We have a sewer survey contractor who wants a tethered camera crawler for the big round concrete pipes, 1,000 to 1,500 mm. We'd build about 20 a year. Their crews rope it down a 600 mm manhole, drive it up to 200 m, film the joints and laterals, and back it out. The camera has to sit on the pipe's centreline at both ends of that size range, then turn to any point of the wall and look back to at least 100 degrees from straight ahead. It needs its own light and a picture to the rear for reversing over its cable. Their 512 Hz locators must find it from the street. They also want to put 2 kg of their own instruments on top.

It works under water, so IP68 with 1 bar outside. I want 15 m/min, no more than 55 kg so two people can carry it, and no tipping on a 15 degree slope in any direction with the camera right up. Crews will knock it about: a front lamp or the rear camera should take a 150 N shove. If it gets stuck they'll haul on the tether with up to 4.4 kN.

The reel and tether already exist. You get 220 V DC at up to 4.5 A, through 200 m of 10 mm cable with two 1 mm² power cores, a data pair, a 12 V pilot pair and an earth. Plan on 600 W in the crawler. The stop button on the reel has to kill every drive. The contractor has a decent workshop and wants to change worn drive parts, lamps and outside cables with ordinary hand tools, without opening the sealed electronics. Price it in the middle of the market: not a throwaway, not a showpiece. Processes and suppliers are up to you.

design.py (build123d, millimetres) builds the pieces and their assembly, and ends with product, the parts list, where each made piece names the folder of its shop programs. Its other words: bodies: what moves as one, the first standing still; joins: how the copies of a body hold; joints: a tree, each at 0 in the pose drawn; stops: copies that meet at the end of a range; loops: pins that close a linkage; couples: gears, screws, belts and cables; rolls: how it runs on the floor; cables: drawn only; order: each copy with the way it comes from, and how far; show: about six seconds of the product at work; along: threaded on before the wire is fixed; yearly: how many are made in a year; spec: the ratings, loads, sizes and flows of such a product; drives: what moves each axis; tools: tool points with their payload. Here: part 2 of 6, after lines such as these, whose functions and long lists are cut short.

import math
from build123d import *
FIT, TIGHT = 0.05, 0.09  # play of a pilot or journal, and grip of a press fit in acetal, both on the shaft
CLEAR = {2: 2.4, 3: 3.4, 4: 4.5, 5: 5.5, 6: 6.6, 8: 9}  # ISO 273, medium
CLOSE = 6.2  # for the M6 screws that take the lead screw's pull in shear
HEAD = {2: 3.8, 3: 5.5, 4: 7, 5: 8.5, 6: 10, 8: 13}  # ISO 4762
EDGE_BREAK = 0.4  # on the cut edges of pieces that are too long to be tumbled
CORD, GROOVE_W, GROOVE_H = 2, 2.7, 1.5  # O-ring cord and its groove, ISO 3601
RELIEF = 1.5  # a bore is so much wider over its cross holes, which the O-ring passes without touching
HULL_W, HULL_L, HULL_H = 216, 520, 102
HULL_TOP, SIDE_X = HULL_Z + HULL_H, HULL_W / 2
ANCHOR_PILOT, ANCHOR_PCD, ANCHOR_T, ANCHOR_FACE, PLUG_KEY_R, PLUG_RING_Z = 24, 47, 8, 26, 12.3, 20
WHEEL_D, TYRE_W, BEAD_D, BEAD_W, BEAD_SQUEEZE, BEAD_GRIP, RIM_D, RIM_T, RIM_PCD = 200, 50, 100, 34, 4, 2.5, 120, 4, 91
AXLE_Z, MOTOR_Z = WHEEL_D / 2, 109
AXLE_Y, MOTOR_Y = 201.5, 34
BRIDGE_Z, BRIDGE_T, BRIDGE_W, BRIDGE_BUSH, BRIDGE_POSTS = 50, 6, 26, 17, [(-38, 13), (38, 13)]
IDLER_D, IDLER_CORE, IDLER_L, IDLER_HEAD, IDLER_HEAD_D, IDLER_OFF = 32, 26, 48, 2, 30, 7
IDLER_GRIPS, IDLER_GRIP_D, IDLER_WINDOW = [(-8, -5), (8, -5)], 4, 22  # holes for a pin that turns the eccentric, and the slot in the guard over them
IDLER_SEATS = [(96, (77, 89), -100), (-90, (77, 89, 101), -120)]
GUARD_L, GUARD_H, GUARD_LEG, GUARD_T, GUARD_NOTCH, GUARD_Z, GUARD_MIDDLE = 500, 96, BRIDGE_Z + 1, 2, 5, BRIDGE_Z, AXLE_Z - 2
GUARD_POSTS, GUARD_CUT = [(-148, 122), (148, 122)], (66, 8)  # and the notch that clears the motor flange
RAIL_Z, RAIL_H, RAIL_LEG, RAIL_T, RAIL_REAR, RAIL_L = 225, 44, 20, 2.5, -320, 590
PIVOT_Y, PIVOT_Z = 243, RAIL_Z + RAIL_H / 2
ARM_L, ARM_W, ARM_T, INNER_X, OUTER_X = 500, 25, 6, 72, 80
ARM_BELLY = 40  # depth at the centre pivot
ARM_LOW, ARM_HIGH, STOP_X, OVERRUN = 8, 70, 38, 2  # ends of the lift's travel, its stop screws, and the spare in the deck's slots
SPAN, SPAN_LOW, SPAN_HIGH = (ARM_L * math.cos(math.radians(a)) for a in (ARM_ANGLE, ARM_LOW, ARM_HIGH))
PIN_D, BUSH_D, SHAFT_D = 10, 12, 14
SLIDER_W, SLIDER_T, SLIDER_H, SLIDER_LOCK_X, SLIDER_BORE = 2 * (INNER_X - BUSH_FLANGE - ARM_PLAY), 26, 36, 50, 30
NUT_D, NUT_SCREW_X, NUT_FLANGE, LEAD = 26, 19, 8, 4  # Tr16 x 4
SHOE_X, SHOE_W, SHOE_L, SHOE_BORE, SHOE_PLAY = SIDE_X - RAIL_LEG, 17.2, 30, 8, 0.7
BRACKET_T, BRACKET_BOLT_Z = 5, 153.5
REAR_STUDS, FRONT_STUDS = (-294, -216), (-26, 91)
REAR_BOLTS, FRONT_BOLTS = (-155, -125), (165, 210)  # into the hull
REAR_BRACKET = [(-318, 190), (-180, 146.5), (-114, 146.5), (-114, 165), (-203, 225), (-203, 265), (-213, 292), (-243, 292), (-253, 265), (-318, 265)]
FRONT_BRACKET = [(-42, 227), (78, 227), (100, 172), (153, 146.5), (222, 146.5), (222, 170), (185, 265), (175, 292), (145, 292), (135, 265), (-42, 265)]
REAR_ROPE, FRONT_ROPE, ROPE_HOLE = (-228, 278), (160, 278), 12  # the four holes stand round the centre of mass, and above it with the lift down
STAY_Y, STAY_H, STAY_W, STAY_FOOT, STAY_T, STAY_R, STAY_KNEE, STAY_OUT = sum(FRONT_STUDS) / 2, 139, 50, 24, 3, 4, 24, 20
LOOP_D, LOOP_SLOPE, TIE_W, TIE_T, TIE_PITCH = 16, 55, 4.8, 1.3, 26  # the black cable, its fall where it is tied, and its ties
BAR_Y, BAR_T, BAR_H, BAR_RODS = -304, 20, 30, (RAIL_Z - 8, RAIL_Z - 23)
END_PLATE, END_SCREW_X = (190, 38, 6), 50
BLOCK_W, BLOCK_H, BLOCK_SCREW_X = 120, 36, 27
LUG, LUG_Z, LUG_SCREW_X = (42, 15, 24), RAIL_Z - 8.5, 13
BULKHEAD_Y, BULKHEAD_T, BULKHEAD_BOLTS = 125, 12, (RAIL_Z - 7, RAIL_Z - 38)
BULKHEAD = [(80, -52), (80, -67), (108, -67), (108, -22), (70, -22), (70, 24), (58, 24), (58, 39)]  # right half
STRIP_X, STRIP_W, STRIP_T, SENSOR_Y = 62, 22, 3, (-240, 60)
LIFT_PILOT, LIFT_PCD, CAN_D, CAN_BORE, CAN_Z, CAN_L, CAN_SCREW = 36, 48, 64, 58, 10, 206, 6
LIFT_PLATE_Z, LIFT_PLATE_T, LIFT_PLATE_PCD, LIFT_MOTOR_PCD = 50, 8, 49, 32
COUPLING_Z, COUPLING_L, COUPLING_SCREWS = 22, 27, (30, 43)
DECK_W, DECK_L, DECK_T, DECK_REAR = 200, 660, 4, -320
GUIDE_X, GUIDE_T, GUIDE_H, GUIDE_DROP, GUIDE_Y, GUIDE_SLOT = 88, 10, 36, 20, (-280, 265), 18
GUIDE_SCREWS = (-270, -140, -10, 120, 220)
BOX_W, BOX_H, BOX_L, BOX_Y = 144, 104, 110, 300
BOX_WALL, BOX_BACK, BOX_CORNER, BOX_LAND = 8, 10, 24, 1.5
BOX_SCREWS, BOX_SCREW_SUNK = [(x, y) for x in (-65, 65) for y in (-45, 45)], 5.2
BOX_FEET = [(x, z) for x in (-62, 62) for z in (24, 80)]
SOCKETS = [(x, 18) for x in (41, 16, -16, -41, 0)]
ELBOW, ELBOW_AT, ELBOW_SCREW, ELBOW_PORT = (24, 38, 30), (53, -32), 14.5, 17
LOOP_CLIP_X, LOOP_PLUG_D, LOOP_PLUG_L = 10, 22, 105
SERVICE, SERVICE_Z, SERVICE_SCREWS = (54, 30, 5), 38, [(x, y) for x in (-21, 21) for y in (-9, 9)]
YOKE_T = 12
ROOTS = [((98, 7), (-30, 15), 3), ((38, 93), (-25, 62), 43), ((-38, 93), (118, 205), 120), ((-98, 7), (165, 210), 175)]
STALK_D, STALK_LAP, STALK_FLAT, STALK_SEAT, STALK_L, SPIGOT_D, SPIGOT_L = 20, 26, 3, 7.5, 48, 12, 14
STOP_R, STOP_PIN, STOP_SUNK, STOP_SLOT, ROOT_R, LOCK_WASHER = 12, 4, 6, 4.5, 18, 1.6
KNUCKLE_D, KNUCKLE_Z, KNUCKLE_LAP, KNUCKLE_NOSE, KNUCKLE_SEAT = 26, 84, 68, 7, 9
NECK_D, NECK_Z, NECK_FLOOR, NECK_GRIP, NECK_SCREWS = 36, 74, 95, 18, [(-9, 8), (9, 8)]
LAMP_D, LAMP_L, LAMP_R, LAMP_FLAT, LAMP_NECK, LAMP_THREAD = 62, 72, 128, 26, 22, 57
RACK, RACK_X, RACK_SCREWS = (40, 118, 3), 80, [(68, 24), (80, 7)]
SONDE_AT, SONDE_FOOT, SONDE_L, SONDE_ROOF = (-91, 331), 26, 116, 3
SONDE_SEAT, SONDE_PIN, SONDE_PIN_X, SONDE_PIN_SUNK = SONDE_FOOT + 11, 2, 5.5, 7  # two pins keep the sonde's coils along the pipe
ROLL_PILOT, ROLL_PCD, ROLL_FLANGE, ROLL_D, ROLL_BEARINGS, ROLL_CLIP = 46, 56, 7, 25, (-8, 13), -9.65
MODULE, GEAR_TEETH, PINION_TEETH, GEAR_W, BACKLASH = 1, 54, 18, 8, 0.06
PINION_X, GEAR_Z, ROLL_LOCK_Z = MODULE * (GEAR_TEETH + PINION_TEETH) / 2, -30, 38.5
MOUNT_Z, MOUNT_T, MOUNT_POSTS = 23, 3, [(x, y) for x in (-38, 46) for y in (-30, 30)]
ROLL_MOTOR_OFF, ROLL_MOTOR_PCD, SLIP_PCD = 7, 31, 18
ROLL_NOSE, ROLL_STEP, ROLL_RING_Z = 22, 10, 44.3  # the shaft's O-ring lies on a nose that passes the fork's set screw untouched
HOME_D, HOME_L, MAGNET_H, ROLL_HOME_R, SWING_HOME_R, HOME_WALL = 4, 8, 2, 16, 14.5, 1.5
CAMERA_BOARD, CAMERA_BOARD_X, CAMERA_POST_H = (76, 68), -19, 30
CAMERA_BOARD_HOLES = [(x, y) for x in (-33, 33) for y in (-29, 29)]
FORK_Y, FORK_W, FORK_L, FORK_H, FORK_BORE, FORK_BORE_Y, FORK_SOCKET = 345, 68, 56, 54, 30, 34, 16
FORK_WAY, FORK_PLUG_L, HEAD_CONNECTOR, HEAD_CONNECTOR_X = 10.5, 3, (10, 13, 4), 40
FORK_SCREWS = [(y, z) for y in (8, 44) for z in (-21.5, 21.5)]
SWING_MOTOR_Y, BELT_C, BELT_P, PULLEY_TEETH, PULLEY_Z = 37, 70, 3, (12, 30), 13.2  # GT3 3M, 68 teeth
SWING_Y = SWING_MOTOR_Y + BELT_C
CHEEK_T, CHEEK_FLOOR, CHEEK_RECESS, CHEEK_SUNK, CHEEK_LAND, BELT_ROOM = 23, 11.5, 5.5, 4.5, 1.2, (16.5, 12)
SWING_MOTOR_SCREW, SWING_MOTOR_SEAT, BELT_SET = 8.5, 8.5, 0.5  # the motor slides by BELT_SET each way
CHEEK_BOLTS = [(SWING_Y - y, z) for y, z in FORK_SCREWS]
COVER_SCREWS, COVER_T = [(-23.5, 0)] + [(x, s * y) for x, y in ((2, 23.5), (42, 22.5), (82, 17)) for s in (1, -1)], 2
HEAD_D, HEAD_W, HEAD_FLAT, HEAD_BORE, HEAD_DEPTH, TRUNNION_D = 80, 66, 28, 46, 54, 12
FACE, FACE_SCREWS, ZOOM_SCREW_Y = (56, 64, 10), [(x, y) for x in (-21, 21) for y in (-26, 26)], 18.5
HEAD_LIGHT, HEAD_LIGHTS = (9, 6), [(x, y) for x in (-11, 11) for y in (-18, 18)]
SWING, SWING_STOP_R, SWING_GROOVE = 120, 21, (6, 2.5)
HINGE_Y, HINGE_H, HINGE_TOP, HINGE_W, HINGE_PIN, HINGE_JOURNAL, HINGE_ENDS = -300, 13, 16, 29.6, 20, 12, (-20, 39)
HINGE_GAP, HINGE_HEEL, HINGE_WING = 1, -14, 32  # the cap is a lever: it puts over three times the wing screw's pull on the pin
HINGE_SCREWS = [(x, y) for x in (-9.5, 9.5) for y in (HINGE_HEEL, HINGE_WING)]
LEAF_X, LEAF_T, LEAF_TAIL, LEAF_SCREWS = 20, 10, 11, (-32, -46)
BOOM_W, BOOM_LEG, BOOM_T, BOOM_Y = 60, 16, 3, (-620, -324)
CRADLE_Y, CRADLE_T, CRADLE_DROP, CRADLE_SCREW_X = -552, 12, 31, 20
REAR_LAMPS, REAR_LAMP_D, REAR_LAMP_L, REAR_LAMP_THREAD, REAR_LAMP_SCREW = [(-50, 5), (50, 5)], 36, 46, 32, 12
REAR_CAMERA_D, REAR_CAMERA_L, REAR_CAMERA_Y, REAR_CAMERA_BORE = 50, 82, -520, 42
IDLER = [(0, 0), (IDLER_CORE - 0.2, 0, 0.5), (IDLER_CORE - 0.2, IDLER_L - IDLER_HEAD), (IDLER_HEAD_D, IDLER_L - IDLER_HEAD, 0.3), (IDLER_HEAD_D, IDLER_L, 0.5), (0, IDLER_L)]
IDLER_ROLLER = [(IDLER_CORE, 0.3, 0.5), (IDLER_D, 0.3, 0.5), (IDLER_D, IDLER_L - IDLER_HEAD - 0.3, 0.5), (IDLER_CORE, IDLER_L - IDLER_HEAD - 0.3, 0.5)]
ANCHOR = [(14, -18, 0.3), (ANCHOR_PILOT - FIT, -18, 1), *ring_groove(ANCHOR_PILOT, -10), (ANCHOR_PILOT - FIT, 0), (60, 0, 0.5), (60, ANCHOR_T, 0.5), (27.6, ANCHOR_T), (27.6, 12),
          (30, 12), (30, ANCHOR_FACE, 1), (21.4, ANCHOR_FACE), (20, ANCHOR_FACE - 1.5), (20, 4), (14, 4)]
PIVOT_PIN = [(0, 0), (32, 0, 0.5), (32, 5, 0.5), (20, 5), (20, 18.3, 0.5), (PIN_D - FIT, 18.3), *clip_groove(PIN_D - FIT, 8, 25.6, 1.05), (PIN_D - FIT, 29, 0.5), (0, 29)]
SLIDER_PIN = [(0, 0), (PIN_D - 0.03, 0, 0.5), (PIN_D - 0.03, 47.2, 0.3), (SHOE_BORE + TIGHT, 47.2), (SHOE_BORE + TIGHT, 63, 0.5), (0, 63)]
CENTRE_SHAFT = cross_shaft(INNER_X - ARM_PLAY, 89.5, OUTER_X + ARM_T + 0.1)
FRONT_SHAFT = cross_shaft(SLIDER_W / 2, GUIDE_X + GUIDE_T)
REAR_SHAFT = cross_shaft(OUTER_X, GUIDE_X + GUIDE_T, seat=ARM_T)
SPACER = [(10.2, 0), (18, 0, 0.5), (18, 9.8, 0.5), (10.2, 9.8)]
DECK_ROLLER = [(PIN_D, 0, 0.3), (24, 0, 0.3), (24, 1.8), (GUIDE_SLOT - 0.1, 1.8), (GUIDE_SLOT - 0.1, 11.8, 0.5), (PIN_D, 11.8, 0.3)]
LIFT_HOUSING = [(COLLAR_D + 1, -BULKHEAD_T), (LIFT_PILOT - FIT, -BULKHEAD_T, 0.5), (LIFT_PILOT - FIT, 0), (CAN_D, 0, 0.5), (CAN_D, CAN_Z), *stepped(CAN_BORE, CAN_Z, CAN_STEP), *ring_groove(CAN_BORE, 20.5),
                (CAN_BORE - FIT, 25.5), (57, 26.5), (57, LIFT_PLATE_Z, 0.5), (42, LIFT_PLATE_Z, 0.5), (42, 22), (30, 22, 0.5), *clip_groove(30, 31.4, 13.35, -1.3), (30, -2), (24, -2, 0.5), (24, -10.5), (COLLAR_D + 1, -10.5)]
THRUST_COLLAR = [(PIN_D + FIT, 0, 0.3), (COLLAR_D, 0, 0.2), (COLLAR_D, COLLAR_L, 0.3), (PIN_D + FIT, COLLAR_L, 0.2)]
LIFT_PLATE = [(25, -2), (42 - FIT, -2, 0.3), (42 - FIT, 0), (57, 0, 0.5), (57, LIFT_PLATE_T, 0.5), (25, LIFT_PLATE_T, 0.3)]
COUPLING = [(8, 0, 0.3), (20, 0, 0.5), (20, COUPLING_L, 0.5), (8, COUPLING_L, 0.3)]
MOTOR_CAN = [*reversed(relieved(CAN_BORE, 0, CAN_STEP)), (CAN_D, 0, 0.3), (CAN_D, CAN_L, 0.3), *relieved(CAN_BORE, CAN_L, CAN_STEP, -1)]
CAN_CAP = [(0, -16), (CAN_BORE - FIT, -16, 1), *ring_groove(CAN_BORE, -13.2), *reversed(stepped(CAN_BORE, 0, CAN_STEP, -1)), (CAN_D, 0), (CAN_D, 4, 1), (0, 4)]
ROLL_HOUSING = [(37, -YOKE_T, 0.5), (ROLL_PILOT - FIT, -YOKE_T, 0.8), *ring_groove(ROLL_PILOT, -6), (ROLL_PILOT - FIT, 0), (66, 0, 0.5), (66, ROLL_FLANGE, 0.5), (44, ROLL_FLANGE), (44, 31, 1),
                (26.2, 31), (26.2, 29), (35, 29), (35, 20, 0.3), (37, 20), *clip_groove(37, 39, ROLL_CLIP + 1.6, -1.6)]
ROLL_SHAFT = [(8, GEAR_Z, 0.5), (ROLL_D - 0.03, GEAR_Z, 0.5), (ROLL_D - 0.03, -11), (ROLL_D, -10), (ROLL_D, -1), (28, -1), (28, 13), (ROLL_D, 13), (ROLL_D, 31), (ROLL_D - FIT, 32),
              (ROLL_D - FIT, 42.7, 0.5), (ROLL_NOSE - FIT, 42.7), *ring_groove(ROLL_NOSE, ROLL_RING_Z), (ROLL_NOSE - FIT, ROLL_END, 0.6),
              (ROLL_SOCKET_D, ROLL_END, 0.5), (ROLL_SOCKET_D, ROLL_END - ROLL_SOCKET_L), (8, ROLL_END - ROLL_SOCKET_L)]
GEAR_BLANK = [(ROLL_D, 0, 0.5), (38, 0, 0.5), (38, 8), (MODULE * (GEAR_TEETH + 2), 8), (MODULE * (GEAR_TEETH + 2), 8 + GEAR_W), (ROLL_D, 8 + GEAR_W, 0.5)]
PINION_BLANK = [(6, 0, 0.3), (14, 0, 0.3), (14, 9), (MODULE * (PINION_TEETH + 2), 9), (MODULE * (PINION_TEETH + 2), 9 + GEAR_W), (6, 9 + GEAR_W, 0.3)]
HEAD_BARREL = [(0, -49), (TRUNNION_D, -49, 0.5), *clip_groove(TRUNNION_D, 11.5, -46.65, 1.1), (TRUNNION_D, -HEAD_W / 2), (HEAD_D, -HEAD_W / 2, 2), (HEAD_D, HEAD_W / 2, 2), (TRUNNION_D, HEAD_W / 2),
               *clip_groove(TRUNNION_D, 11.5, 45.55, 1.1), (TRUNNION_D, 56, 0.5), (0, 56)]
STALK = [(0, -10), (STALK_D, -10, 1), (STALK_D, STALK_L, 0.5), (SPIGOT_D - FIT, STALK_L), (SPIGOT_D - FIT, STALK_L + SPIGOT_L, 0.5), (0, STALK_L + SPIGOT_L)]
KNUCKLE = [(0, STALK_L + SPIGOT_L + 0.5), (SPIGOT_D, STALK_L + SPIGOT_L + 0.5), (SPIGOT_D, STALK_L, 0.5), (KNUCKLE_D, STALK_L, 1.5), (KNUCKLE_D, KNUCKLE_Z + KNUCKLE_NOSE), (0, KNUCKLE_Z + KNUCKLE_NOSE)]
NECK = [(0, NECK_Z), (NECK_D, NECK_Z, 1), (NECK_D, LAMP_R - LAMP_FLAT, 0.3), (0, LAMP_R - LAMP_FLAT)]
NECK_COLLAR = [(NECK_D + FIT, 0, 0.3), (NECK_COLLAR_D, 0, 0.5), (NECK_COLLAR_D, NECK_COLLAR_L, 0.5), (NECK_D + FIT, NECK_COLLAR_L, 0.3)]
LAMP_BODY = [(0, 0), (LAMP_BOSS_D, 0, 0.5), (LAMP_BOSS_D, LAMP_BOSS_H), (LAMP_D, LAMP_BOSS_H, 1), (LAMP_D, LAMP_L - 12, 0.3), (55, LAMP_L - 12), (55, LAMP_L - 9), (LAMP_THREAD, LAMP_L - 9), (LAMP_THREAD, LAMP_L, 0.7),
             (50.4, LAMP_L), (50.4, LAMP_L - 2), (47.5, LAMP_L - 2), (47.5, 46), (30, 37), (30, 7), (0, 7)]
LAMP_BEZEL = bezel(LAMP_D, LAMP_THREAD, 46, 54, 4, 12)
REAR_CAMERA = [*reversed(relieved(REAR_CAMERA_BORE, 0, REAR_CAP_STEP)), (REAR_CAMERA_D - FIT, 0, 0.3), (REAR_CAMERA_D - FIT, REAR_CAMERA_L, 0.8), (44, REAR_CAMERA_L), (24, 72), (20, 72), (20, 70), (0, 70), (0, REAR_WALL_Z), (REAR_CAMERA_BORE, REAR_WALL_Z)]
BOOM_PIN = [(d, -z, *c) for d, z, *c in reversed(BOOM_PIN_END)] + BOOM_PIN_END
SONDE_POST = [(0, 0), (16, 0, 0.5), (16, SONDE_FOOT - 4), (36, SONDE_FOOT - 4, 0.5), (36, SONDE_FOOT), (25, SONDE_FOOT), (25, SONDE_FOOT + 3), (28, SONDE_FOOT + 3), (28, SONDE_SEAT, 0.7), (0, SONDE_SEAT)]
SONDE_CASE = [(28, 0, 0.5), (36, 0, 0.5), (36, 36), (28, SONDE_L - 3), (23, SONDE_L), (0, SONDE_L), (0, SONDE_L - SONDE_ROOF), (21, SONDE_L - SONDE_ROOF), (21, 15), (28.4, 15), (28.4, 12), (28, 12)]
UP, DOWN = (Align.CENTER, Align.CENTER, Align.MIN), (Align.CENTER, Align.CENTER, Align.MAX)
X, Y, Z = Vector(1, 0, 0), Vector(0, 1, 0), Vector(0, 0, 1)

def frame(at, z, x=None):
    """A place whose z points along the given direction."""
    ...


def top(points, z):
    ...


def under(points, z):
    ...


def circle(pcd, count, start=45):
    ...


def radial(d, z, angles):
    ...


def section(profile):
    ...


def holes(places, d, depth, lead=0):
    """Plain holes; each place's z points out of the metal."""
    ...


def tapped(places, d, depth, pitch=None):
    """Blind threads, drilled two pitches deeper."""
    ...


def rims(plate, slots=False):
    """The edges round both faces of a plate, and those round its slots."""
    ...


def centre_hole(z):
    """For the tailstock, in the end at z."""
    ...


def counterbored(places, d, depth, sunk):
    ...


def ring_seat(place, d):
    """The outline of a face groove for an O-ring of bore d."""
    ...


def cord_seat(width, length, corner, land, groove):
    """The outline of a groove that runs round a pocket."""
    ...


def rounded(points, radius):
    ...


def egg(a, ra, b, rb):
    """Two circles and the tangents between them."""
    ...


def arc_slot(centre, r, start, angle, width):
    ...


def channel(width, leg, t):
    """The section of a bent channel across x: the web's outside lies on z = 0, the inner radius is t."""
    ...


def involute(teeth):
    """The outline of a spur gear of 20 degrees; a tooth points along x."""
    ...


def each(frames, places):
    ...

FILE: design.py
def make_rim_ring():
    with BuildPart() as ring:
        with BuildSketch():
            Circle(RIM_D / 2)
            Circle(39, mode=Mode.SUBTRACT)
        extrude(amount=RIM_T)
        holes(top(circle(RIM_PCD, 6, 0), RIM_T), CLEAR[4], RIM_T)
    return ring.part


def make_chain_tensioner():
    """An eccentric, clamped to the hull by its screw and turned by a pin through the guard, with the wheels on. Its roller lifts the chain's lower run into a bight.
    At the end of its throw it moves to the next seat up, and so takes up 3 per cent of wear; the spare seats are packed with grease."""
    with BuildPart() as idler:
        revolve(section(IDLER), axis=Axis.Z)
        holes(top([(0, -IDLER_OFF)], IDLER_L), CLEAR[6], IDLER_L)
        holes(top(IDLER_GRIPS, IDLER_L), IDLER_GRIP_D, 3 * IDLER_GRIP_D)
    return idler.part


def make_tensioner_roller():
    with BuildPart() as roller:
        revolve(section(IDLER_ROLLER), axis=Axis.Z)
    return roller.part


def make_chain_guard():
    """Its legs end 1 short of the hull. It stands on posts of its own, so the chains keep their setting when it comes off."""
    own = lambda points: [(-y, z - GUARD_MIDDLE) for y, z in points]
    with BuildPart() as guard:
        extrude(channel(GUARD_H, GUARD_LEG, GUARD_T), GUARD_L / 2 - GUARD_NOTCH, both=True)
        extrude(Rot(0, 0, 90) * channel(GUARD_L, GUARD_LEG, GUARD_T), GUARD_H / 2 - GUARD_NOTCH, both=True)
        with Locations((-MOTOR_Y, GUARD_H / 2, GUARD_LEG)):
            Box(GUARD_CUT[0], 4 * GUARD_T, GUARD_CUT[1], align=DOWN, mode=Mode.SUBTRACT)
        holes(top(own([(-AXLE_Y, AXLE_Z), (AXLE_Y, AXLE_Z)]), GUARD_T), 40, GUARD_T)
        holes(top(own(GUARD_POSTS), GUARD_T), CLEAR[5], GUARD_T)
        with BuildSketch():
            with Locations(*own([(MOTOR_Y, MOTOR_Z)])):
                for post_at in BRIDGE_POSTS:
                    add(egg((0, 0), BRIDGE_W / 2 + 1, post_at, 9))
            for y, heights, _ in IDLER_SEATS:
                with Locations(*own([(y, (heights[0] + heights[-1]) / 2)])):
                    SlotCenterToCenter(heights[-1] - heights[0], IDLER_WINDOW, rotation=90)
        extrude(amount=GUARD_T, mode=Mode.SUBTRACT)
        outside, *_, ends = faces().filter_by(Axis.Z).group_by(Axis.Z)
        slots = [wire for wire in outside[0].inner_wires() if len(wire.edges()) > 1]
        chamfer([edge for shape in [*slots, *ends] for edge in shape.edges()], EDGE_BREAK)
        with BuildSketch():  # breaks the legs' edges at the open corners
            Rectangle(GUARD_L + 2, GUARD_H + 2)
            chamfer(vertices(), GUARD_NOTCH + 2 + EDGE_BREAK)
        extrude(amount=2 * GUARD_LEG, both=True, mode=Mode.INTERSECT)
        holes(top([(x, -34) for x in range(-60, 61, 30)], GUARD_T), 8, GUARD_T)  # flush drains
    return guard.part


def make_tether_anchor():
    """The socket's shell: the plug's O-ring seals in its bore, a spring pin keys the plug, and the plug's nut screws onto M30 x 1.5 and hands the tether's pull to the hull."""
    with BuildPart() as anchor:
        revolve(section(ANCHOR), axis=Axis.Z)
        holes(top(circle(ANCHOR_PCD, 4), ANCHOR_T), CLEAR[6], ANCHOR_T)
        holes([Pos(0, PLUG_KEY_R, ANCHOR_FACE)], 2, 5)
    return anchor.part


# ---------------------------------------------------------------- scissor lift
def bracket(outline, studs, bolts, screws, rope):
    with BuildPart() as plate:
        extrude(Pos(0, -PIVOT_Z) * rounded(outline, 6), BRACKET_T, Z)
        holes(top([(y, 0) for y in studs], BRACKET_T), 8.2, BRACKET_T)
        holes(top([(y, BRACKET_BOLT_Z - PIVOT_Z) for y in bolts], BRACKET_T), CLEAR[6], BRACKET_T)
        holes(top([(y, z - PIVOT_Z) for y, z in screws], BRACKET_T), CLOSE, BRACKET_T)
        holes([Pos(rope[0], rope[1] - PIVOT_Z, BRACKET_T)], ROPE_HOLE, BRACKET_T)
    return plate.part


def make_rear_bracket():
    return bracket(REAR_BRACKET, REAR_STUDS, REAR_BOLTS, [(BAR_Y, z) for z in BAR_RODS], REAR_ROPE)


def make_front_bracket():
    return bracket(FRONT_BRACKET, FRONT_STUDS, FRONT_BOLTS, [(BULKHEAD_Y - BULKHEAD_T / 2, z) for z in BULKHEAD_BOLTS], FRONT_ROPE)


def make_loop_stay():
    """Both strands of the black cable's coil are tied to its head, high between the left wheels: neither the coil nor a leg reaches a tyre. Its foot lies on z = 0, y is up."""
    with BuildPart() as stay:
        with BuildSketch(Plane.YZ):
            Polygon((-STAY_FOOT, 0), (STAY_KNEE, 0), (STAY_KNEE, -STAY_OUT), (2 * STAY_H, -STAY_OUT), (2 * STAY_H, STAY_T - STAY_OUT), (STAY_KNEE + STAY_T, STAY_T - STAY_OUT),
                    (STAY_KNEE + STAY_T, STAY_T), (-STAY_FOOT, STAY_T), align=None)
            for y, z, r in ((0, 0, STAY_R), (0, -STAY_OUT, STAY_R + STAY_T), (STAY_T, STAY_T, STAY_R + STAY_T), (STAY_T, STAY_T - STAY_OUT, STAY_R)):
                fillet(vertices().sort_by_distance((STAY_KNEE + y, z))[0], r)
        extrude(amount=STAY_H, both=True)
        with BuildSketch():
            SlotCenterToCenter(FRONT_STUDS[1] - FRONT_STUDS[0], STAY_FOOT)
            Rectangle(STAY_W, STAY_H, align=(Align.CENTER, Align.MIN))
            fillet([v for v in vertices().group_by(Axis.Y)[1] if abs(v.X) < STAY_W], STAY_R)
            with Locations(Location((0, STAY_H), -LOOP_SLOPE)):
                Circle(STAY_W / 2)
                with GridLocations(TIE_PITCH, LOOP_D + STAY_T, 2, 2):
                    SlotCenterToCenter(TIE_W, STAY_T, mode=Mode.SUBTRACT)
        extrude(amount=STAY_OUT, both=True, mode=Mode.INTERSECT)
        holes(top([(y - STAY_Y, 0) for y in FRONT_STUDS], STAY_T), CLEAR[6], STAY_T)
    return stay.part


def make_rail():
    with BuildPart() as rail:
        extrude(channel(RAIL_H, RAIL_LEG, RAIL_T), RAIL_L)
        chamfer(edges().group_by(Axis.Z)[-1], EDGE_BREAK)
        holes([Pos(PIVOT_Y - RAIL_REAR, 0, RAIL_T)], CLEAR[8], RAIL_T)
    return rail.part


def make_cross_bar():
    with BuildPart() as bar:
        Box(HULL_W, BAR_T, BAR_H, align=DOWN)
        tapped([frame((s * SIDE_X, 0, z - RAIL_Z), s * X) for s in (1, -1) for z in BAR_RODS], 6, 17)
        tapped(top([(-BLOCK_SCREW_X, 0), (BLOCK_SCREW_X, 0)], 0), 6, 12.5)
        tapped(under([(STRIP_X, 0)], -BAR_H), 5, 10.5)
        holes([frame((s * LUG_SCREW_X, BAR_T / 2, LUG_Z - RAIL_Z), Y) for s in (1, -1)], CLEAR[5], BAR_T)
    return bar.part


def make_tow_lug():
    w, h, out = LUG
    with BuildPart() as lug:
        with BuildSketch():
            Rectangle(w, out, align=(Align.CENTER, Align.MAX))
            fillet(vertices().group_by(Axis.Y)[0], 4)
        extrude(amount=h / 2, both=True)
        holes([Pos(0, -15, h / 2)], 9, h, 0.5)
        tapped([frame((s * LUG_SCREW_X, 0, 0), Y) for s in (1, -1)], 5, 12)
    return lug.part


def make_screw_block():
    """Steadies the lead screw's rear end in a flanged bush, and carries the lift's lower stops."""
    with BuildPart() as block:
        Box(BLOCK_W, BAR_T, BLOCK_H, align=UP)
        holes([frame((0, BAR_T / 2, RAIL_H / 2), Y)], BUSH_D, BAR_T, 0.5)
        counterbored([Pos(-BLOCK_SCREW_X, 0, BLOCK_H)], 6, BLOCK_H, 6.5)
        holes([Pos(BLOCK_SCREW_X, 0, BLOCK_H)], CLEAR[6], BLOCK_H)
        tapped([frame((s * END_SCREW_X, -BAR_T / 2, RAIL_H / 2), -Y) for s in (1, -1)], 5, 11.5)
        tapped([frame((s * STOP_X, BAR_T / 2, RAIL_H / 2), Y) for s in (1, -1)], 8, 12)
    return block.part


def make_end_plate():
    w, h, t = END_PLATE
    with BuildPart() as plate:
        with BuildSketch():
            Rectangle(w, h)
            chamfer(vertices().group_by(Axis.Y)[-1], 8)
        extrude(amount=t)
        holes(top([(-END_SCREW_X, 0), (END_SCREW_X, 0)], t), CLEAR[5], t, (2.24 * 5 - CLEAR[5]) / 2)
    return plate.part


def make_bulkhead():
    with BuildPart() as wall:
        extrude(rounded(BULKHEAD + [(-x, y) for x, y in reversed(BULKHEAD)], 4.5), BULKHEAD_T, -Z)
        holes([Pos(0, 0, 0)], LIFT_PILOT, BULKHEAD_T, 0.5)
        holes(top(circle(LIFT_PCD, 4), 0), CLEAR[5], BULKHEAD_T)
        holes(top([(-STOP_X, 0), (STOP_X, 0)], 0), 8, BULKHEAD_T)  # M8, for the lift's upper stops
        tapped([frame((s * SIDE_X, z - PIVOT_Z, -BULKHEAD_T / 2), s * X) for s in (1, -1) for z in BULKHEAD_BOLTS], 6, 13)
        tapped([frame((-STRIP_X, RAIL_Z - BAR_H - PIVOT_Z, -BULKHEAD_T / 2), -Y)], 5, 10.5)
    return wall.part


def make_sensor_strip():
    ends = (BAR_Y, BULKHEAD_Y - BULKHEAD_T / 2)
    with BuildPart() as strip:
        with BuildSketch():
            with Locations((0, sum(ends) / 2)):
                RectangleRounded(STRIP_W, ends[1] - ends[0] + 18, 3)
        extrude(amount=STRIP_T)
        chamfer(rims(strip), EDGE_BREAK)
        holes(top([(0, y) for y in ends], STRIP_T), CLEAR[5], STRIP_T)
        holes(top([(0, y) for y in SENSOR_Y], STRIP_T), 12.5, STRIP_T)  # M12 x 1, EN 60947-5-2
    return strip.part


def make_slider():
    with BuildPart() as slider:
        Box(SLIDER_W, SLIDER_H, SLIDER_T)
        holes([Pos(0, 0, SLIDER_T / 2)], NUT_D, SLIDER_T, 0.5)
        tapped(top([(-NUT_SCREW_X, 0), (NUT_SCREW_X, 0)], SLIDER_T / 2), 5, 13.5)
        holes([frame((s * SLIDER_W / 2, 0, 0), s * X) for s in (1, -1)], PIN_D, SLIDER_BORE, 0.5)
        holes(top([(-SLIDER_LOCK_X, 0), (SLIDER_LOCK_X, 0)], SLIDER_T / 2), 5, SLIDER_T)
    return slider.part


def make_slider_pin():
    with BuildPart() as pin:
        revolve(section(SLIDER_PIN), axis=Axis.Z)
        centre_hole(SLIDER_PIN[-1][1])
    return pin.part


def make_shoe():
    with BuildPart() as shoe:
        with BuildSketch(Plane.YZ):
            Rectangle(RAIL_H - 2 * RAIL_T - SHOE_PLAY, SHOE_W, align=(Align.CENTER, Align.MIN))
            chamfer(vertices().group_by(Axis.Y)[-1], RAIL_T)
        extrude(amount=SHOE_L / 2, both=True)
        holes([frame((0, 0, 0), -Z)], SHOE_BORE, SHOE_W, 0.5)
    return shoe.part


def make_spacer():
    with BuildPart() as spacer:
        revolve(section(SPACER), axis=Axis.Z)
    return spacer.part


def make_arm():
    with BuildPart() as arm:
        with BuildSketch():
            for s in (1, -1):
                add(egg((0, 0), ARM_BELLY / 2, (s * ARM_L / 2, 0), ARM_W / 2))
            with GridLocations(ARM_L / 2, 0, 3, 1):
                Circle(BUSH_D / 2, mode=Mode.SUBTRACT)
        extrude(amount=ARM_T)
        chamfer(rims(arm), EDGE_BREAK)
    return arm.part


def make_pivot_pin():
    with BuildPart() as pin:
        revolve(section(PIVOT_PIN), axis=Axis.Z)
        tapped([frame((0, 0, 0), -Z)], 8, 12)
    return pin.part


def make_centre_shaft():
    with BuildPart() as shaft:
        revolve(section(CENTRE_SHAFT), axis=Axis.Z)
    return shaft.part


def make_front_shaft():
    with BuildPart() as shaft:
        revolve(section(FRONT_SHAFT), axis=Axis.Z)
    return shaft.part


def make_rear_shaft():
    with BuildPart() as shaft:
        revolve(section(REAR_SHAFT), axis=Axis.Z)
    return shaft.part


def make_deck_roller():
    with BuildPart() as roller:
        revolve(section(DECK_ROLLER), axis=Axis.Z)
    return roller.part


def make_deck_rail():
    """The deck's rear roller runs in its slot, and stays clear of both ends."""
    with BuildPart() as guide:
        with BuildSketch():
            with Locations((sum(GUIDE_Y) / 2 - PIVOT_Y, GUIDE_DROP - GUIDE_H / 2)):
                Rectangle(GUIDE_Y[1] - GUIDE_Y[0], GUIDE_H)
            fillet(vertices().group_by(Axis.Y)[0], 4)
            with Locations((-(SPAN_LOW + SPAN_HIGH) / 2, 0)):
                SlotCenterToCenter(SPAN_LOW - SPAN_HIGH + 2 * OVERRUN, GUIDE_SLOT, mode=Mode.SUBTRACT)
        extrude(amount=GUIDE_T)
        chamfer(rims(guide, slots=True), EDGE_BREAK)
        holes([Pos(0, 0, GUIDE_T)], PIN_D, GUIDE_T, 0.5)
        tapped([frame((y - PIVOT_Y, GUIDE_DROP, GUIDE_T / 2), Y) for y in GUIDE_SCREWS], 4, 7.3)
    return guide.part


DECK_SCREWS = [(s * (GUIDE_X + GUIDE_T / 2), y) for s in (1, -1) for y in GUIDE_SCREWS]
BOX_FOOT_HOLES = [(x, BOX_Y - z) for x, z in BOX_FEET]
HINGE_HOLES = [(x, HINGE_Y + y) for x, y in HINGE_SCREWS]
LOOP_CLIP_AT = (LOOP_CLIP_X, BOX_Y - BOX_L - ELBOW_PORT)
PAYLOAD_HOLES = [(x, y) for x in (-50, 50) for y in (-40, 40)]  # between the arms; screws may stand out 8 below the deck, where the rear shaft passes at 13


def make_deck():
    with BuildPart() as deck:
        with BuildSketch():
            with Locations((0, DECK_REAR + DECK_L / 2)):
                RectangleRounded(DECK_W, DECK_L, 2)
        extrude(amount=DECK_T)
        chamfer(rims(deck), EDGE_BREAK)
        holes(top(DECK_SCREWS, DECK_T), CLEAR[4], DECK_T, (2.24 * 4 - CLEAR[4]) / 2)
        holes(top(BOX_FOOT_HOLES + [SONDE_AT], DECK_T), CLEAR[5], DECK_T)
        holes(top(HINGE_HOLES + [LOOP_CLIP_AT], DECK_T), CLEAR[4], DECK_T)
        holes([Pos(SONDE_AT[0] + SONDE_PIN_X, SONDE_AT[1], DECK_T)], SONDE_PIN + 0.2, DECK_T)
        holes(top(PAYLOAD_HOLES, DECK_T), 5, DECK_T)  # M5, for the contractor's instruments
    return deck.part


# the lift motor's housing
CAN_SCREWS = (90, 210, 330)


def make_lift_housing():
    """Takes the 3200 thrust bearing, its DIN 472 circlip and a 15 x 24 x 7 seal."""
    with BuildPart() as housing:
        revolve(section(LIFT_HOUSING), axis=Axis.Z)
        tapped(under(circle(LIFT_PCD, 4), 0), 5, 9.5)
        tapped(top(circle(LIFT_PLATE_PCD, 4, 45), LIFT_PLATE_Z), 3, 7)
        tapped(radial(CAN_BORE + RELIEF, CAN_Z + CAN_SCREW, CAN_SCREWS), 3, 6.8)
        holes([place for z in COUPLING_SCREWS for place in radial(CAN_BORE, z, [0])], 5.5, 10)  # for the key of the coupling's screws
    return housing.part


def make_thrust_collar():
    """Hardened and ground: the thrust bearing's shoulder, and the track of the lift's seal."""
    with BuildPart() as collar:
        revolve(section(THRUST_COLLAR), axis=Axis.Z)
    return collar.part


def make_lift_motor_plate():
    with BuildPart() as plate:
        revolve(section(LIFT_PLATE), axis=Axis.Z)
        holes(top(circle(LIFT_PLATE_PCD, 4, 45), LIFT_PLATE_T), CLEAR[3], LIFT_PLATE_T)
        holes(under(circle(LIFT_MOTOR_PCD, 4), -2), CLEAR[4], LIFT_PLATE_T + 2)
    return plate.part


def make_coupling():
    with BuildPart() as coupling:
        revolve(section(COUPLING), axis=Axis.Z)
        holes([place for z in COUPLING_SCREWS for place in radial(20, z - COUPLING_Z, [0])], 4, 10)
    return coupling.part


def make_motor_can():
    with BuildPart() as can:
        revolve(section(MOTOR_CAN), axis=Axis.Z)
        holes(radial(CAN_D, CAN_SCREW, CAN_SCREWS) + radial(CAN_D, CAN_L - CAN_SCREW, CAN_SCREWS), CLEAR[3], 5)
    return can.part


def make_can_cap():
    with BuildPart() as cap:
        revolve(section(CAN_CAP), axis=Axis.Z)
        holes([Pos(0, 0, 4)], 16, 20)  # EN 60423, M16 x 1.5
        tapped(radial(CAN_BORE + RELIEF, -CAN_SCREW, CAN_SCREWS), 3, 6.8)
    return cap.part


# ---------------------------------------------------------------- camera block
BOX_ROOM, BOX_SEAM = (BOX_W - 2 * BOX_WALL, BOX_H - 2 * BOX_WALL), BOX_L - BOX_BACK
SERVICE_PORT = frame((0, BOX_H / 2, SERVICE_Z), Y)
ELBOW_SCREWS = [(0, -ELBOW_SCREW), (0, ELBOW_SCREW)]


def make_camera_block():
    """Open at both ends; the front lies on z = 0, y is up."""
    ends = under([(0, 0)], 0) + top([(0, 0)], BOX_SEAM)
    with BuildPart() as box:
        with BuildSketch():
            RectangleRounded(BOX_W, BOX_H, 4)
            RectangleRounded(*BOX_ROOM, BOX_CORNER, mode=Mode.SUBTRACT)
        extrude(amount=BOX_SEAM)
        for end in ends:
            extrude(end * cord_seat(*BOX_ROOM, BOX_CORNER, BOX_LAND, GROOVE_W), -GROOVE_H, mode=Mode.SUBTRACT)
        tapped(each(ends, top(BOX_SCREWS, 0)), 5, 11)
        tapped([frame((x, -BOX_H / 2, z), -Y) for x, z in BOX_FEET], 5, 10)
        holes([SERVICE_PORT], 11, BOX_WALL)
        tapped(each([SERVICE_PORT], top(SERVICE_SCREWS, 0)), 3, 5.3)
    return box.part

def make_block_cover():
    """Closes the block's rear, and carries its sockets and the elbow."""
    with BuildPart() as cover:
        with BuildSketch():
            RectangleRounded(BOX_W, BOX_H, 4)
        extrude(amount=BOX_BACK)
        counterbored(top(BOX_SCREWS, BOX_BACK), 5, BOX_BACK, BOX_SCREW_SUNK)
        holes(top(SOCKETS, BOX_BACK), 10, BOX_BACK)  # M10 x 0.75, for M8 sockets to IEC 61076-2-104
        holes(top([ELBOW_AT], BOX_BACK), 10.5, BOX_BACK)
        tapped(each([Pos(*ELBOW_AT)], top(ELBOW_SCREWS, BOX_BACK)), 4, 6.6)
    return cover.part


def make_cable_elbow():
    w, h, out = ELBOW
    with BuildPart() as elbow:
        with BuildSketch():
            RectangleRounded(w, h, 3)
        extrude(amount=out)
        holes(under([(0, 0)], 0), 10.5, ELBOW_PORT + 5)
        extrude(ring_seat(Pos(0, 0, 0), 14), GROOVE_H, mode=Mode.SUBTRACT)
        holes(top(ELBOW_SCREWS, out), CLEAR[4], out)
        tapped([frame((-w / 2, 0, ELBOW_PORT), -X)], 20, 11, 1.5)  # EN 60423
    return elbow.part


def make_service_plate():
    w, l, t = SERVICE
    with BuildPart() as plate:
        with BuildSketch():
            RectangleRounded(w, l, 4)
        extrude(amount=t)
        extrude(ring_seat(Pos(0, 0, 0), 16), GROOVE_H, mode=Mode.SUBTRACT)
        counterbored(top(SERVICE_SCREWS, t), 3, t, 1.5)
        holes([Pos(0, 0, t)], 10, t)  # M10 x 1, for the fill valve
    return plate.part


def make_lamp_yoke():
    """Closes the block, and carries the roll drive and the four stalks. Its rear face lies on z = 0. Each stalk's pin runs in an arc slot."""
    (x, y), _, _ = ROOTS[1]
    play = math.degrees((STOP_SLOT - STOP_PIN - FIT) / 2 / STOP_R)
    with BuildPart() as yoke:
        with BuildSketch() as outline:
            Rectangle(BOX_W, BOX_H)
            with Locations((0, ROOTS[0][0][1])):
                Rectangle(2 * ROOTS[0][0][0], 24)
            with Locations((0, y / 2)):
                Rectangle(2 * x + 24, y)
            with Locations((0, y)):
                Rectangle(2 * x, 24)
            fillet([v for v in outline.vertices() if abs(v.X) < BOX_W / 2 + 1 and v.Y < BOX_H / 2 + 1], 4.5)
            with Locations(*[root for root, _, _ in ROOTS]):
                Circle(ROOT_R)
            fillet([v for v in outline.vertices() if any(abs(math.dist((v.X, v.Y), root) - ROOT_R) < 0.01 and abs(v.X) < abs(root[0]) + 13 for root, _, _ in ROOTS)], 4.5)
            with Locations((0, (BOX_H / 2 + y - 8) / 2)):
                RectangleRounded(2 * x - 24, y - 16 - BOX_H / 2, 8, mode=Mode.SUBTRACT)
            for root, (start, end), _ in ROOTS:
                add(arc_slot(root, STOP_R, start + play, end - start - 2 * play, STOP_SLOT), mode=Mode.SUBTRACT)
        extrude(amount=-YOKE_T)
        holes(under([(0, 0)], -YOKE_T), ROLL_PILOT, YOKE_T, 1)
        tapped(under(circle(ROLL_PCD, 4), -YOKE_T), 4, 8.2)
        tapped(under(RACK_SCREWS, -YOKE_T), 4, 8.2)
        counterbored(under(BOX_SCREWS, -YOKE_T), 5, YOKE_T, BOX_SCREW_SUNK)
        tapped(top(MOUNT_POSTS, 0), 4, 7.5)
        holes(top([root for root, _, _ in ROOTS], 0), 6, YOKE_T)
    return yoke.part


def make_accessory_rack():
    w, h, t = RACK
    with BuildPart() as rack:
        with BuildSketch():
            with Locations((RACK_X, h / 2 - 8)):
                RectangleRounded(w, h, 3)
            with Locations((RACK_X, h - 44)), GridLocations(16, 17, 2, 4):
                Circle(2.5, mode=Mode.SUBTRACT)
        extrude(amount=t)
        holes(top(RACK_SCREWS, t), CLEAR[4], t)
    return rack.part


def make_sonde_post():
    with BuildPart() as post:
        revolve(section(SONDE_POST), axis=Axis.Z)
        tapped(under([(0, 0)], 0), 5, 10)
        holes(under([(SONDE_PIN_X, 0)], 0) + top([(SONDE_PIN_X, 0)], SONDE_SEAT), SONDE_PIN, SONDE_PIN_SUNK)
    return post.part


def make_sonde_case():
    with BuildPart() as case:
        revolve(section(SONDE_CASE), axis=Axis.Z)
        holes([Pos(0, 0, SONDE_L)], 8.2, SONDE_ROOF)
    return case.part


# the roll drive
ROLL_MOTOR_SCREWS = [(PINION_X + ROLL_MOTOR_OFF + x, y) for x, y in circle(ROLL_MOTOR_PCD, 3, 0)]
CAMERA_POSTS = [(CAMERA_BOARD_X + x, y) for x, y in CAMERA_BOARD_HOLES]


def make_roll_housing():
    """Takes two 6805 bearings, a DIN 472 circlip and a 25 x 35 x 7 seal."""
    with BuildPart() as housing:
        revolve(section(ROLL_HOUSING), axis=Axis.Z)
        holes(top(circle(ROLL_PCD, 4), ROLL_FLANGE), CLEAR[4], ROLL_FLANGE)
    return housing.part


def make_roll_shaft():
    with BuildPart() as shaft:
        revolve(section(ROLL_SHAFT), axis=Axis.Z)
        with Locations(*[(0, ROLL_D / 2, z) for z in (GEAR_Z + 4.5, ROLL_LOCK_Z)]):
            Box(ROLL_D, 2, 6, mode=Mode.SUBTRACT)  # flats for the set screws
    return shaft.part


def make_roll_gear():
    with BuildPart() as gear:
        revolve(section(GEAR_BLANK), axis=Axis.Z)
        with BuildSketch(Plane.XY.offset(8)):
            Circle(GEAR_TEETH * MODULE)
            add(involute(GEAR_TEETH), mode=Mode.SUBTRACT)
        extrude(amount=GEAR_W, mode=Mode.SUBTRACT)
        holes(radial(38, 4.5, [90]), 4, 8)
        holes(under([(0, -ROLL_HOME_R)], 0), HOME_D + 0.1, MAGNET_H)
    return gear.part


def make_roll_pinion():
    with BuildPart() as pinion:
        revolve(section(PINION_BLANK), axis=Axis.Z)
        with BuildSketch(Plane.XY.offset(9)):
            Circle(PINION_TEETH * MODULE)
            add(involute(PINION_TEETH), mode=Mode.SUBTRACT)
        extrude(amount=GEAR_W, mode=Mode.SUBTRACT)
        holes(radial(14, 5, [0]), 3, 7)
    return pinion.part


def make_motor_mount():
    with BuildPart() as mount:
        with BuildSketch():
            RectangleRounded(2 * 63, 2 * 39, 20)
        extrude(amount=MOUNT_T)
        holes(top([(0, 0), (PINION_X, 0)], MOUNT_T), 12.2, MOUNT_T)
        holes(top(MOUNT_POSTS, MOUNT_T), CLEAR[4], MOUNT_T)
        holes(top(ROLL_MOTOR_SCREWS, MOUNT_T), CLEAR[3], MOUNT_T)
        holes(top(CAMERA_POSTS, MOUNT_T), 3, MOUNT_T)
        holes(top(circle(SLIP_PCD, 3, 60), MOUNT_T), 2, MOUNT_T)
        holes([Pos(0, -ROLL_HOME_R, MOUNT_T)], HOME_D + 0.1, MOUNT_T)
    return mount.part


# the fork and the head
def make_fork_base():
    ends = [frame((s * FORK_W / 2, FORK_BORE_Y, 0), s * X) for s in (1, -1)]
    with BuildPart() as base:
        Box(FORK_W, FORK_L, FORK_H, align=(Align.CENTER, Align.MIN, Align.CENTER))
        fillet(base.edges().filter_by(Axis.X), 3)
        holes(ends[:1], FORK_BORE, FORK_W)
        for end in ends:
            extrude(ring_seat(end, 34), -GROOVE_H, mode=Mode.SUBTRACT)
        holes([frame((0, 0, 0), -Y)], ROLL_D, ROLL_STEP, 0.8)
        holes([frame((0, ROLL_STEP, 0), -Y)], ROLL_NOSE, FORK_SOCKET - ROLL_STEP, 0.8)
        holes([frame((0, 0, 0), -Y)], FORK_WAY, FORK_BORE_Y)
        tapped([frame((s * FORK_W / 2, y, z), s * X) for s in (1, -1) for y, z in FORK_SCREWS], 4, 11)
        holes([Pos(0, BOX_Y + YOKE_T + ROLL_LOCK_Z - FORK_Y, FORK_H / 2)], 5, FORK_H / 2)
    return base.part


def cheek_outline():
    with BuildSketch() as shape:
        Rectangle(SWING_Y, FORK_H, align=(Align.MIN, Align.CENTER))
        fillet(shape.vertices().group_by(Axis.X)[-1], 3)
        Circle(FORK_H / 2)
    return shape.sketch


def belt_room(out=0):
    return egg((0, 0), BELT_ROOM[0] + out, (BELT_C, 0), BELT_ROOM[1] + out)


def make_fork_arm():
    """One holds the belt, the other the head's wires; each takes a 6801 bearing and a 12 x 19 x 5 seal. The head's stop screw runs in the groove.
    The home sensor reads the head's magnet through the floor of a blind hole."""
    motor_screws = [(BELT_C, s * SWING_MOTOR_SCREW) for s in (1, -1)]
    half = SWING - math.degrees((SWING_GROOVE[0] - HEAD[3]) / 2 / SWING_STOP_R)
    with BuildPart() as arm:
        extrude(cheek_outline(), CHEEK_T)
        extrude(Pos(0, 0, CHEEK_FLOOR) * belt_room(), CHEEK_T, Z, mode=Mode.SUBTRACT)
        holes([Pos(0, 0, CHEEK_FLOOR)], 21, 5, 0.3)
        holes([Pos(0, 0, CHEEK_FLOOR)], 19, CHEEK_FLOOR - 1)
        holes([Pos(0, 0, CHEEK_FLOOR)], 13.2, CHEEK_FLOOR)
        holes([Pos(SWING_HOME_R, 0, CHEEK_FLOOR)], HOME_D + 0.1, CHEEK_FLOOR - HOME_WALL)
        extrude(Pos(0, 0, CHEEK_T - GROOVE_H) * (belt_room(CHEEK_LAND + GROOVE_W) - belt_room(CHEEK_LAND)), GROOVE_H, Z, mode=Mode.SUBTRACT)
        extrude(arc_slot((0, 0), SWING_STOP_R, -half, 2 * half, SWING_GROOVE[0]), SWING_GROOVE[1], Z, mode=Mode.SUBTRACT)
        for d, depth in ((22 + 2 * BELT_SET, CHEEK_RECESS), (10 + 2 * BELT_SET, CHEEK_RECESS + 2), (8, CHEEK_FLOOR)):
            holes(under([(BELT_C, 0)], 0), d, depth)
        holes(top(motor_screws, CHEEK_FLOOR), 2 + 2 * BELT_SET, CHEEK_FLOOR - CHEEK_RECESS)
        holes(top(motor_screws, CHEEK_FLOOR), 5 + 2 * BELT_SET, CHEEK_FLOOR - SWING_MOTOR_SEAT)
        counterbored(top(CHEEK_BOLTS, CHEEK_T), 4, CHEEK_T, CHEEK_SUNK)
        tapped(top(COVER_SCREWS, CHEEK_T), 3, 7)
    return arm.part


def make_arm_cover():
    with BuildPart() as cover:
        extrude(cheek_outline(), COVER_T)
        holes(top(COVER_SCREWS, COVER_T), CLEAR[3], COVER_T)
    return cover.part


HEAD_FRONT = frame((HEAD_FLAT, 0, 0), X)


def make_camera_head():
    """Swings about z and looks along x."""
    with BuildPart() as head:
        revolve(section(HEAD_BARREL), axis=Axis.Z)
        with Locations(HEAD_FRONT):
            Box(HEAD_D, HEAD_D, HEAD_D, align=UP, mode=Mode.SUBTRACT)
        holes([HEAD_FRONT], HEAD_BORE, HEAD_DEPTH)
        extrude(ring_seat(HEAD_FRONT, 49.5), -GROOVE_H, mode=Mode.SUBTRACT)
        tapped(each([HEAD_FRONT], top(FACE_SCREWS, 0)), 3, 7)
        holes(under([(0, 0)], -49), 6.5, 30)
        tapped([Pos(-SWING_STOP_R, 0, HEAD_W / 2)], 3, 5.8)
        holes(under([(-SWING_HOME_R, 0)], -HEAD_W / 2), HOME_D + 0.1, MAGNET_H)
        with Locations((TRUNNION_D / 2, 0, FORK_W / 2 + PULLEY_Z)):
            Box(2, TRUNNION_D, 10, align=UP, mode=Mode.SUBTRACT)  # flat for the pulley
    return head.part


def make_head_face():
    """Holds the window, and round it four lights that turn with the lens."""
    w, l, t = FACE
    with BuildPart() as face:
        with BuildSketch():
            RectangleRounded(w, l, 7)
        extrude(amount=t)
        holes([Pos(0, 0, t)], 30, 3, 0.3)
        holes([Pos(0, 0, t)], 24, t)
        counterbored(top(FACE_SCREWS, t), 3, t, 3.5)
        holes(top(HEAD_LIGHTS, t), HEAD_LIGHT[0] + 0.1, HEAD_LIGHT[1])
        holes(top(HEAD_LIGHTS, t), 3, t)
        tapped(under([(0, s * ZOOM_SCREW_Y) for s in (1, -1)], 0), 2, 4.8)
    return face.part


# ---------------------------------------------------------------- lamps: z runs out along the stalk, x along the beam
def make_stalk():
    with BuildPart() as stalk:
        revolve(section(STALK), axis=Axis.Z)
        with Locations((STALK_FLAT, 0, STALK_LAP)):
            Box(STALK_D, 2 * STALK_D, 2 * STALK_LAP, align=(Align.MIN, Align.CENTER, Align.MAX), mode=Mode.SUBTRACT)
        counterbored([frame((-STALK_D / 2, 0, 0), -X)], 6, STALK_D / 2 + STALK_FLAT, STALK_D / 2 - STALK_SEAT)
        holes([frame((STALK_FLAT, 0, STOP_R), X)], STOP_PIN, STOP_SUNK)
    return stalk.part


def make_knuckle():
    with BuildPart() as knuckle:
        revolve(section(KNUCKLE), axis=Axis.Z)
        with Locations((0, 0, KNUCKLE_LAP)):
            Box(2 * KNUCKLE_D, KNUCKLE_D, KNUCKLE_D, align=(Align.CENTER, Align.MIN, Align.MIN), mode=Mode.SUBTRACT)
        counterbored([frame((0, -KNUCKLE_D / 2, KNUCKLE_Z), -Y)], 5, KNUCKLE_D / 2, KNUCKLE_D / 2 - KNUCKLE_SEAT)
        holes(radial(KNUCKLE_D, STALK_L + SPIGOT_L / 2, [270]), 4, KNUCKLE_D / 2)
    return knuckle.part


def make_lamp_neck():
    with BuildPart() as neck:
        revolve(section(NECK), axis=Axis.Z)
        with Locations((0, 0, NECK_FLOOR)):
            Box(2 * NECK_D, NECK_D, NECK_D, align=(Align.CENTER, Align.MAX, Align.MAX), mode=Mode.SUBTRACT)
        holes([frame((0, 0, KNUCKLE_Z), -Y)], 5, NECK_D / 2)
        counterbored(under(NECK_SCREWS, NECK_Z), 4, LAMP_R - LAMP_FLAT - NECK_Z, LAMP_R - LAMP_FLAT - NECK_Z - NECK_GRIP)
    return neck.part


def make_neck_collar():
    with BuildPart() as collar:
        revolve(section(NECK_COLLAR), axis=Axis.Z)
    return collar.part


def make_lamp_body():
    """For an MR16 bulb; z runs along the beam."""
    with BuildPart() as body:
        revolve(section(LAMP_BODY), axis=Axis.Z)
        holes([frame((LAMP_D / 2, 0, LAMP_NECK), X)], NECK_D + 0.2, LAMP_D / 2 - LAMP_FLAT)
        tapped([frame((LAMP_FLAT, y, LAMP_NECK + x), X) for x, y in NECK_SCREWS], 4, 8.2)
        holes(under([(0, 0)], 0), 8, 7)
    return body.part


def make_lamp_bezel():
    with BuildPart() as ring:
        revolve(section(LAMP_BEZEL), axis=Axis.Z)
    return ring.part


# ---------------------------------------------------------------- rear boom
def hinge_half(low, high):
    """The section of one jaw of the boom's clamp."""
    with BuildSketch(Plane.YZ) as jaw:
        with Locations((HINGE_ENDS[0], low)):
            RectangleRounded(HINGE_ENDS[1] - HINGE_ENDS[0], high - low, 1, align=Align.MIN)
        Circle(HINGE_PIN / 2, mode=Mode.SUBTRACT)
    return jaw.sketch


def make_hinge_block():
    with BuildPart() as block:
        extrude(hinge_half(-HINGE_H, -HINGE_GAP / 2), HINGE_W / 2, both=True)
        for points, thread in (([(0, HINGE_HEEL)], 5), ([(0, HINGE_WING)], 6), (HINGE_SCREWS, 4)):
            holes(under(points, -HINGE_H), thread, HINGE_H)
    return block.part


def make_hinge_cap():
    with BuildPart() as cap:
        extrude(hinge_half(HINGE_GAP / 2, HINGE_TOP), HINGE_W / 2, both=True)
        holes([Pos(0, HINGE_HEEL, HINGE_TOP)], CLEAR[5], HINGE_TOP)
        holes([Pos(0, HINGE_WING, HINGE_TOP)], CLEAR[6], HINGE_TOP)
    return cap.part


def make_hinge_leaf():
    """Its underside stops the boom when level, its nose when upright."""
    h, tail = HINGE_H, min(LEAF_SCREWS) - 6
    with BuildPart() as leaf:
        with BuildSketch():
            Polygon((tail, -h), (h, -h), (h, h), (-h + 1, h), (-21, LEAF_TAIL - h), (tail, LEAF_TAIL - h), align=None)
            fillet(vertices().group_by(Axis.X)[-1].sort_by(Axis.Y)[0], h)
            fillet([v for v in vertices() if v.X == -21], 6)
        extrude(amount=LEAF_T / 2, both=True)
        holes([Pos(0, 0, LEAF_T / 2)], HINGE_JOURNAL, LEAF_T, 0.5)
        holes([frame((0, h, 0), Y)], 4, h)
        holes([frame((y, LEAF_TAIL - h, 0), Y) for y in LEAF_SCREWS], CLEAR[4], LEAF_TAIL)
    return leaf.part


def make_boom_pin():
    with BuildPart() as pin:
        revolve(section(BOOM_PIN), axis=Axis.Z)
        with Locations(*[(0, HINGE_JOURNAL / 2, s * LEAF_X) for s in (1, -1)]):
            Box(HINGE_JOURNAL, 2, 6, mode=Mode.SUBTRACT)  # flats for the set screws
    return pin.part


BOOM_HOLES = [(HINGE_Y + y, s * LEAF_X) for s in (1, -1) for y in LEAF_SCREWS] + [(CRADLE_Y - CRADLE_T / 2, s * CRADLE_SCREW_X) for s in (1, -1)]


def make_boom():
    with BuildPart() as boom:
        extrude(channel(BOOM_W, BOOM_LEG, BOOM_T), BOOM_Y[1] - BOOM_Y[0])
        holes(under([(y - BOOM_Y[0], x) for y, x in BOOM_HOLES], 0), CLEAR[4], BOOM_T)
    return boom.part


REAR_LAMP_SCREWS = [(0, -REAR_LAMP_SCREW), (0, REAR_LAMP_SCREW)]


def make_rear_cradle():
    half, roof = REAR_CAMERA_D / 2 + 2.5, CRADLE_DROP - BOOM_T
    with BuildPart() as cradle:
        with BuildSketch():
            RectangleRounded(2 * CRADLE_SCREW_X + 10, roof, 2, align=(Align.CENTER, Align.MIN))
            with Locations((0, -2)):
                SlotOverall(2 * half + 4, 2 * half, rotation=90)
            for x, y in REAR_LAMPS:
                add(egg((0.2 * x, -6), 10, (x, y), REAR_LAMP_D / 2 - 1.5))
            fillet([v for v in vertices() if 15 < abs(v.X) < 30 and v.Y < 20], 3.3)
        extrude(amount=CRADLE_T)
        holes([Pos(0, 0, CRADLE_T)], REAR_CAMERA_D, CRADLE_T, 0.5)
        holes(top(REAR_LAMPS, CRADLE_T), 14, CRADLE_T)
        holes(each(top(REAR_LAMPS, CRADLE_T), top(REAR_LAMP_SCREWS, 0)), CLEAR[3], CRADLE_T)
        tapped([frame((s * CRADLE_SCREW_X, roof, CRADLE_T / 2), Y) for s in (1, -1)], 4, 7.2)
        holes([frame((0, -half - 4, CRADLE_T / 2), -Y)], 4, 8)
    return cradle.part


def make_rear_camera_case():
    with BuildPart() as case:
        revolve(section(REAR_CAMERA), axis=Axis.Z)
        holes([Pos(0, 0, 70)], 12, 6)  # S-mount, M12 x 0.5
        holes(radial(REAR_CAMERA_D, 4.5, [0, 180]), CLEAR[3], 6)
    return case.part
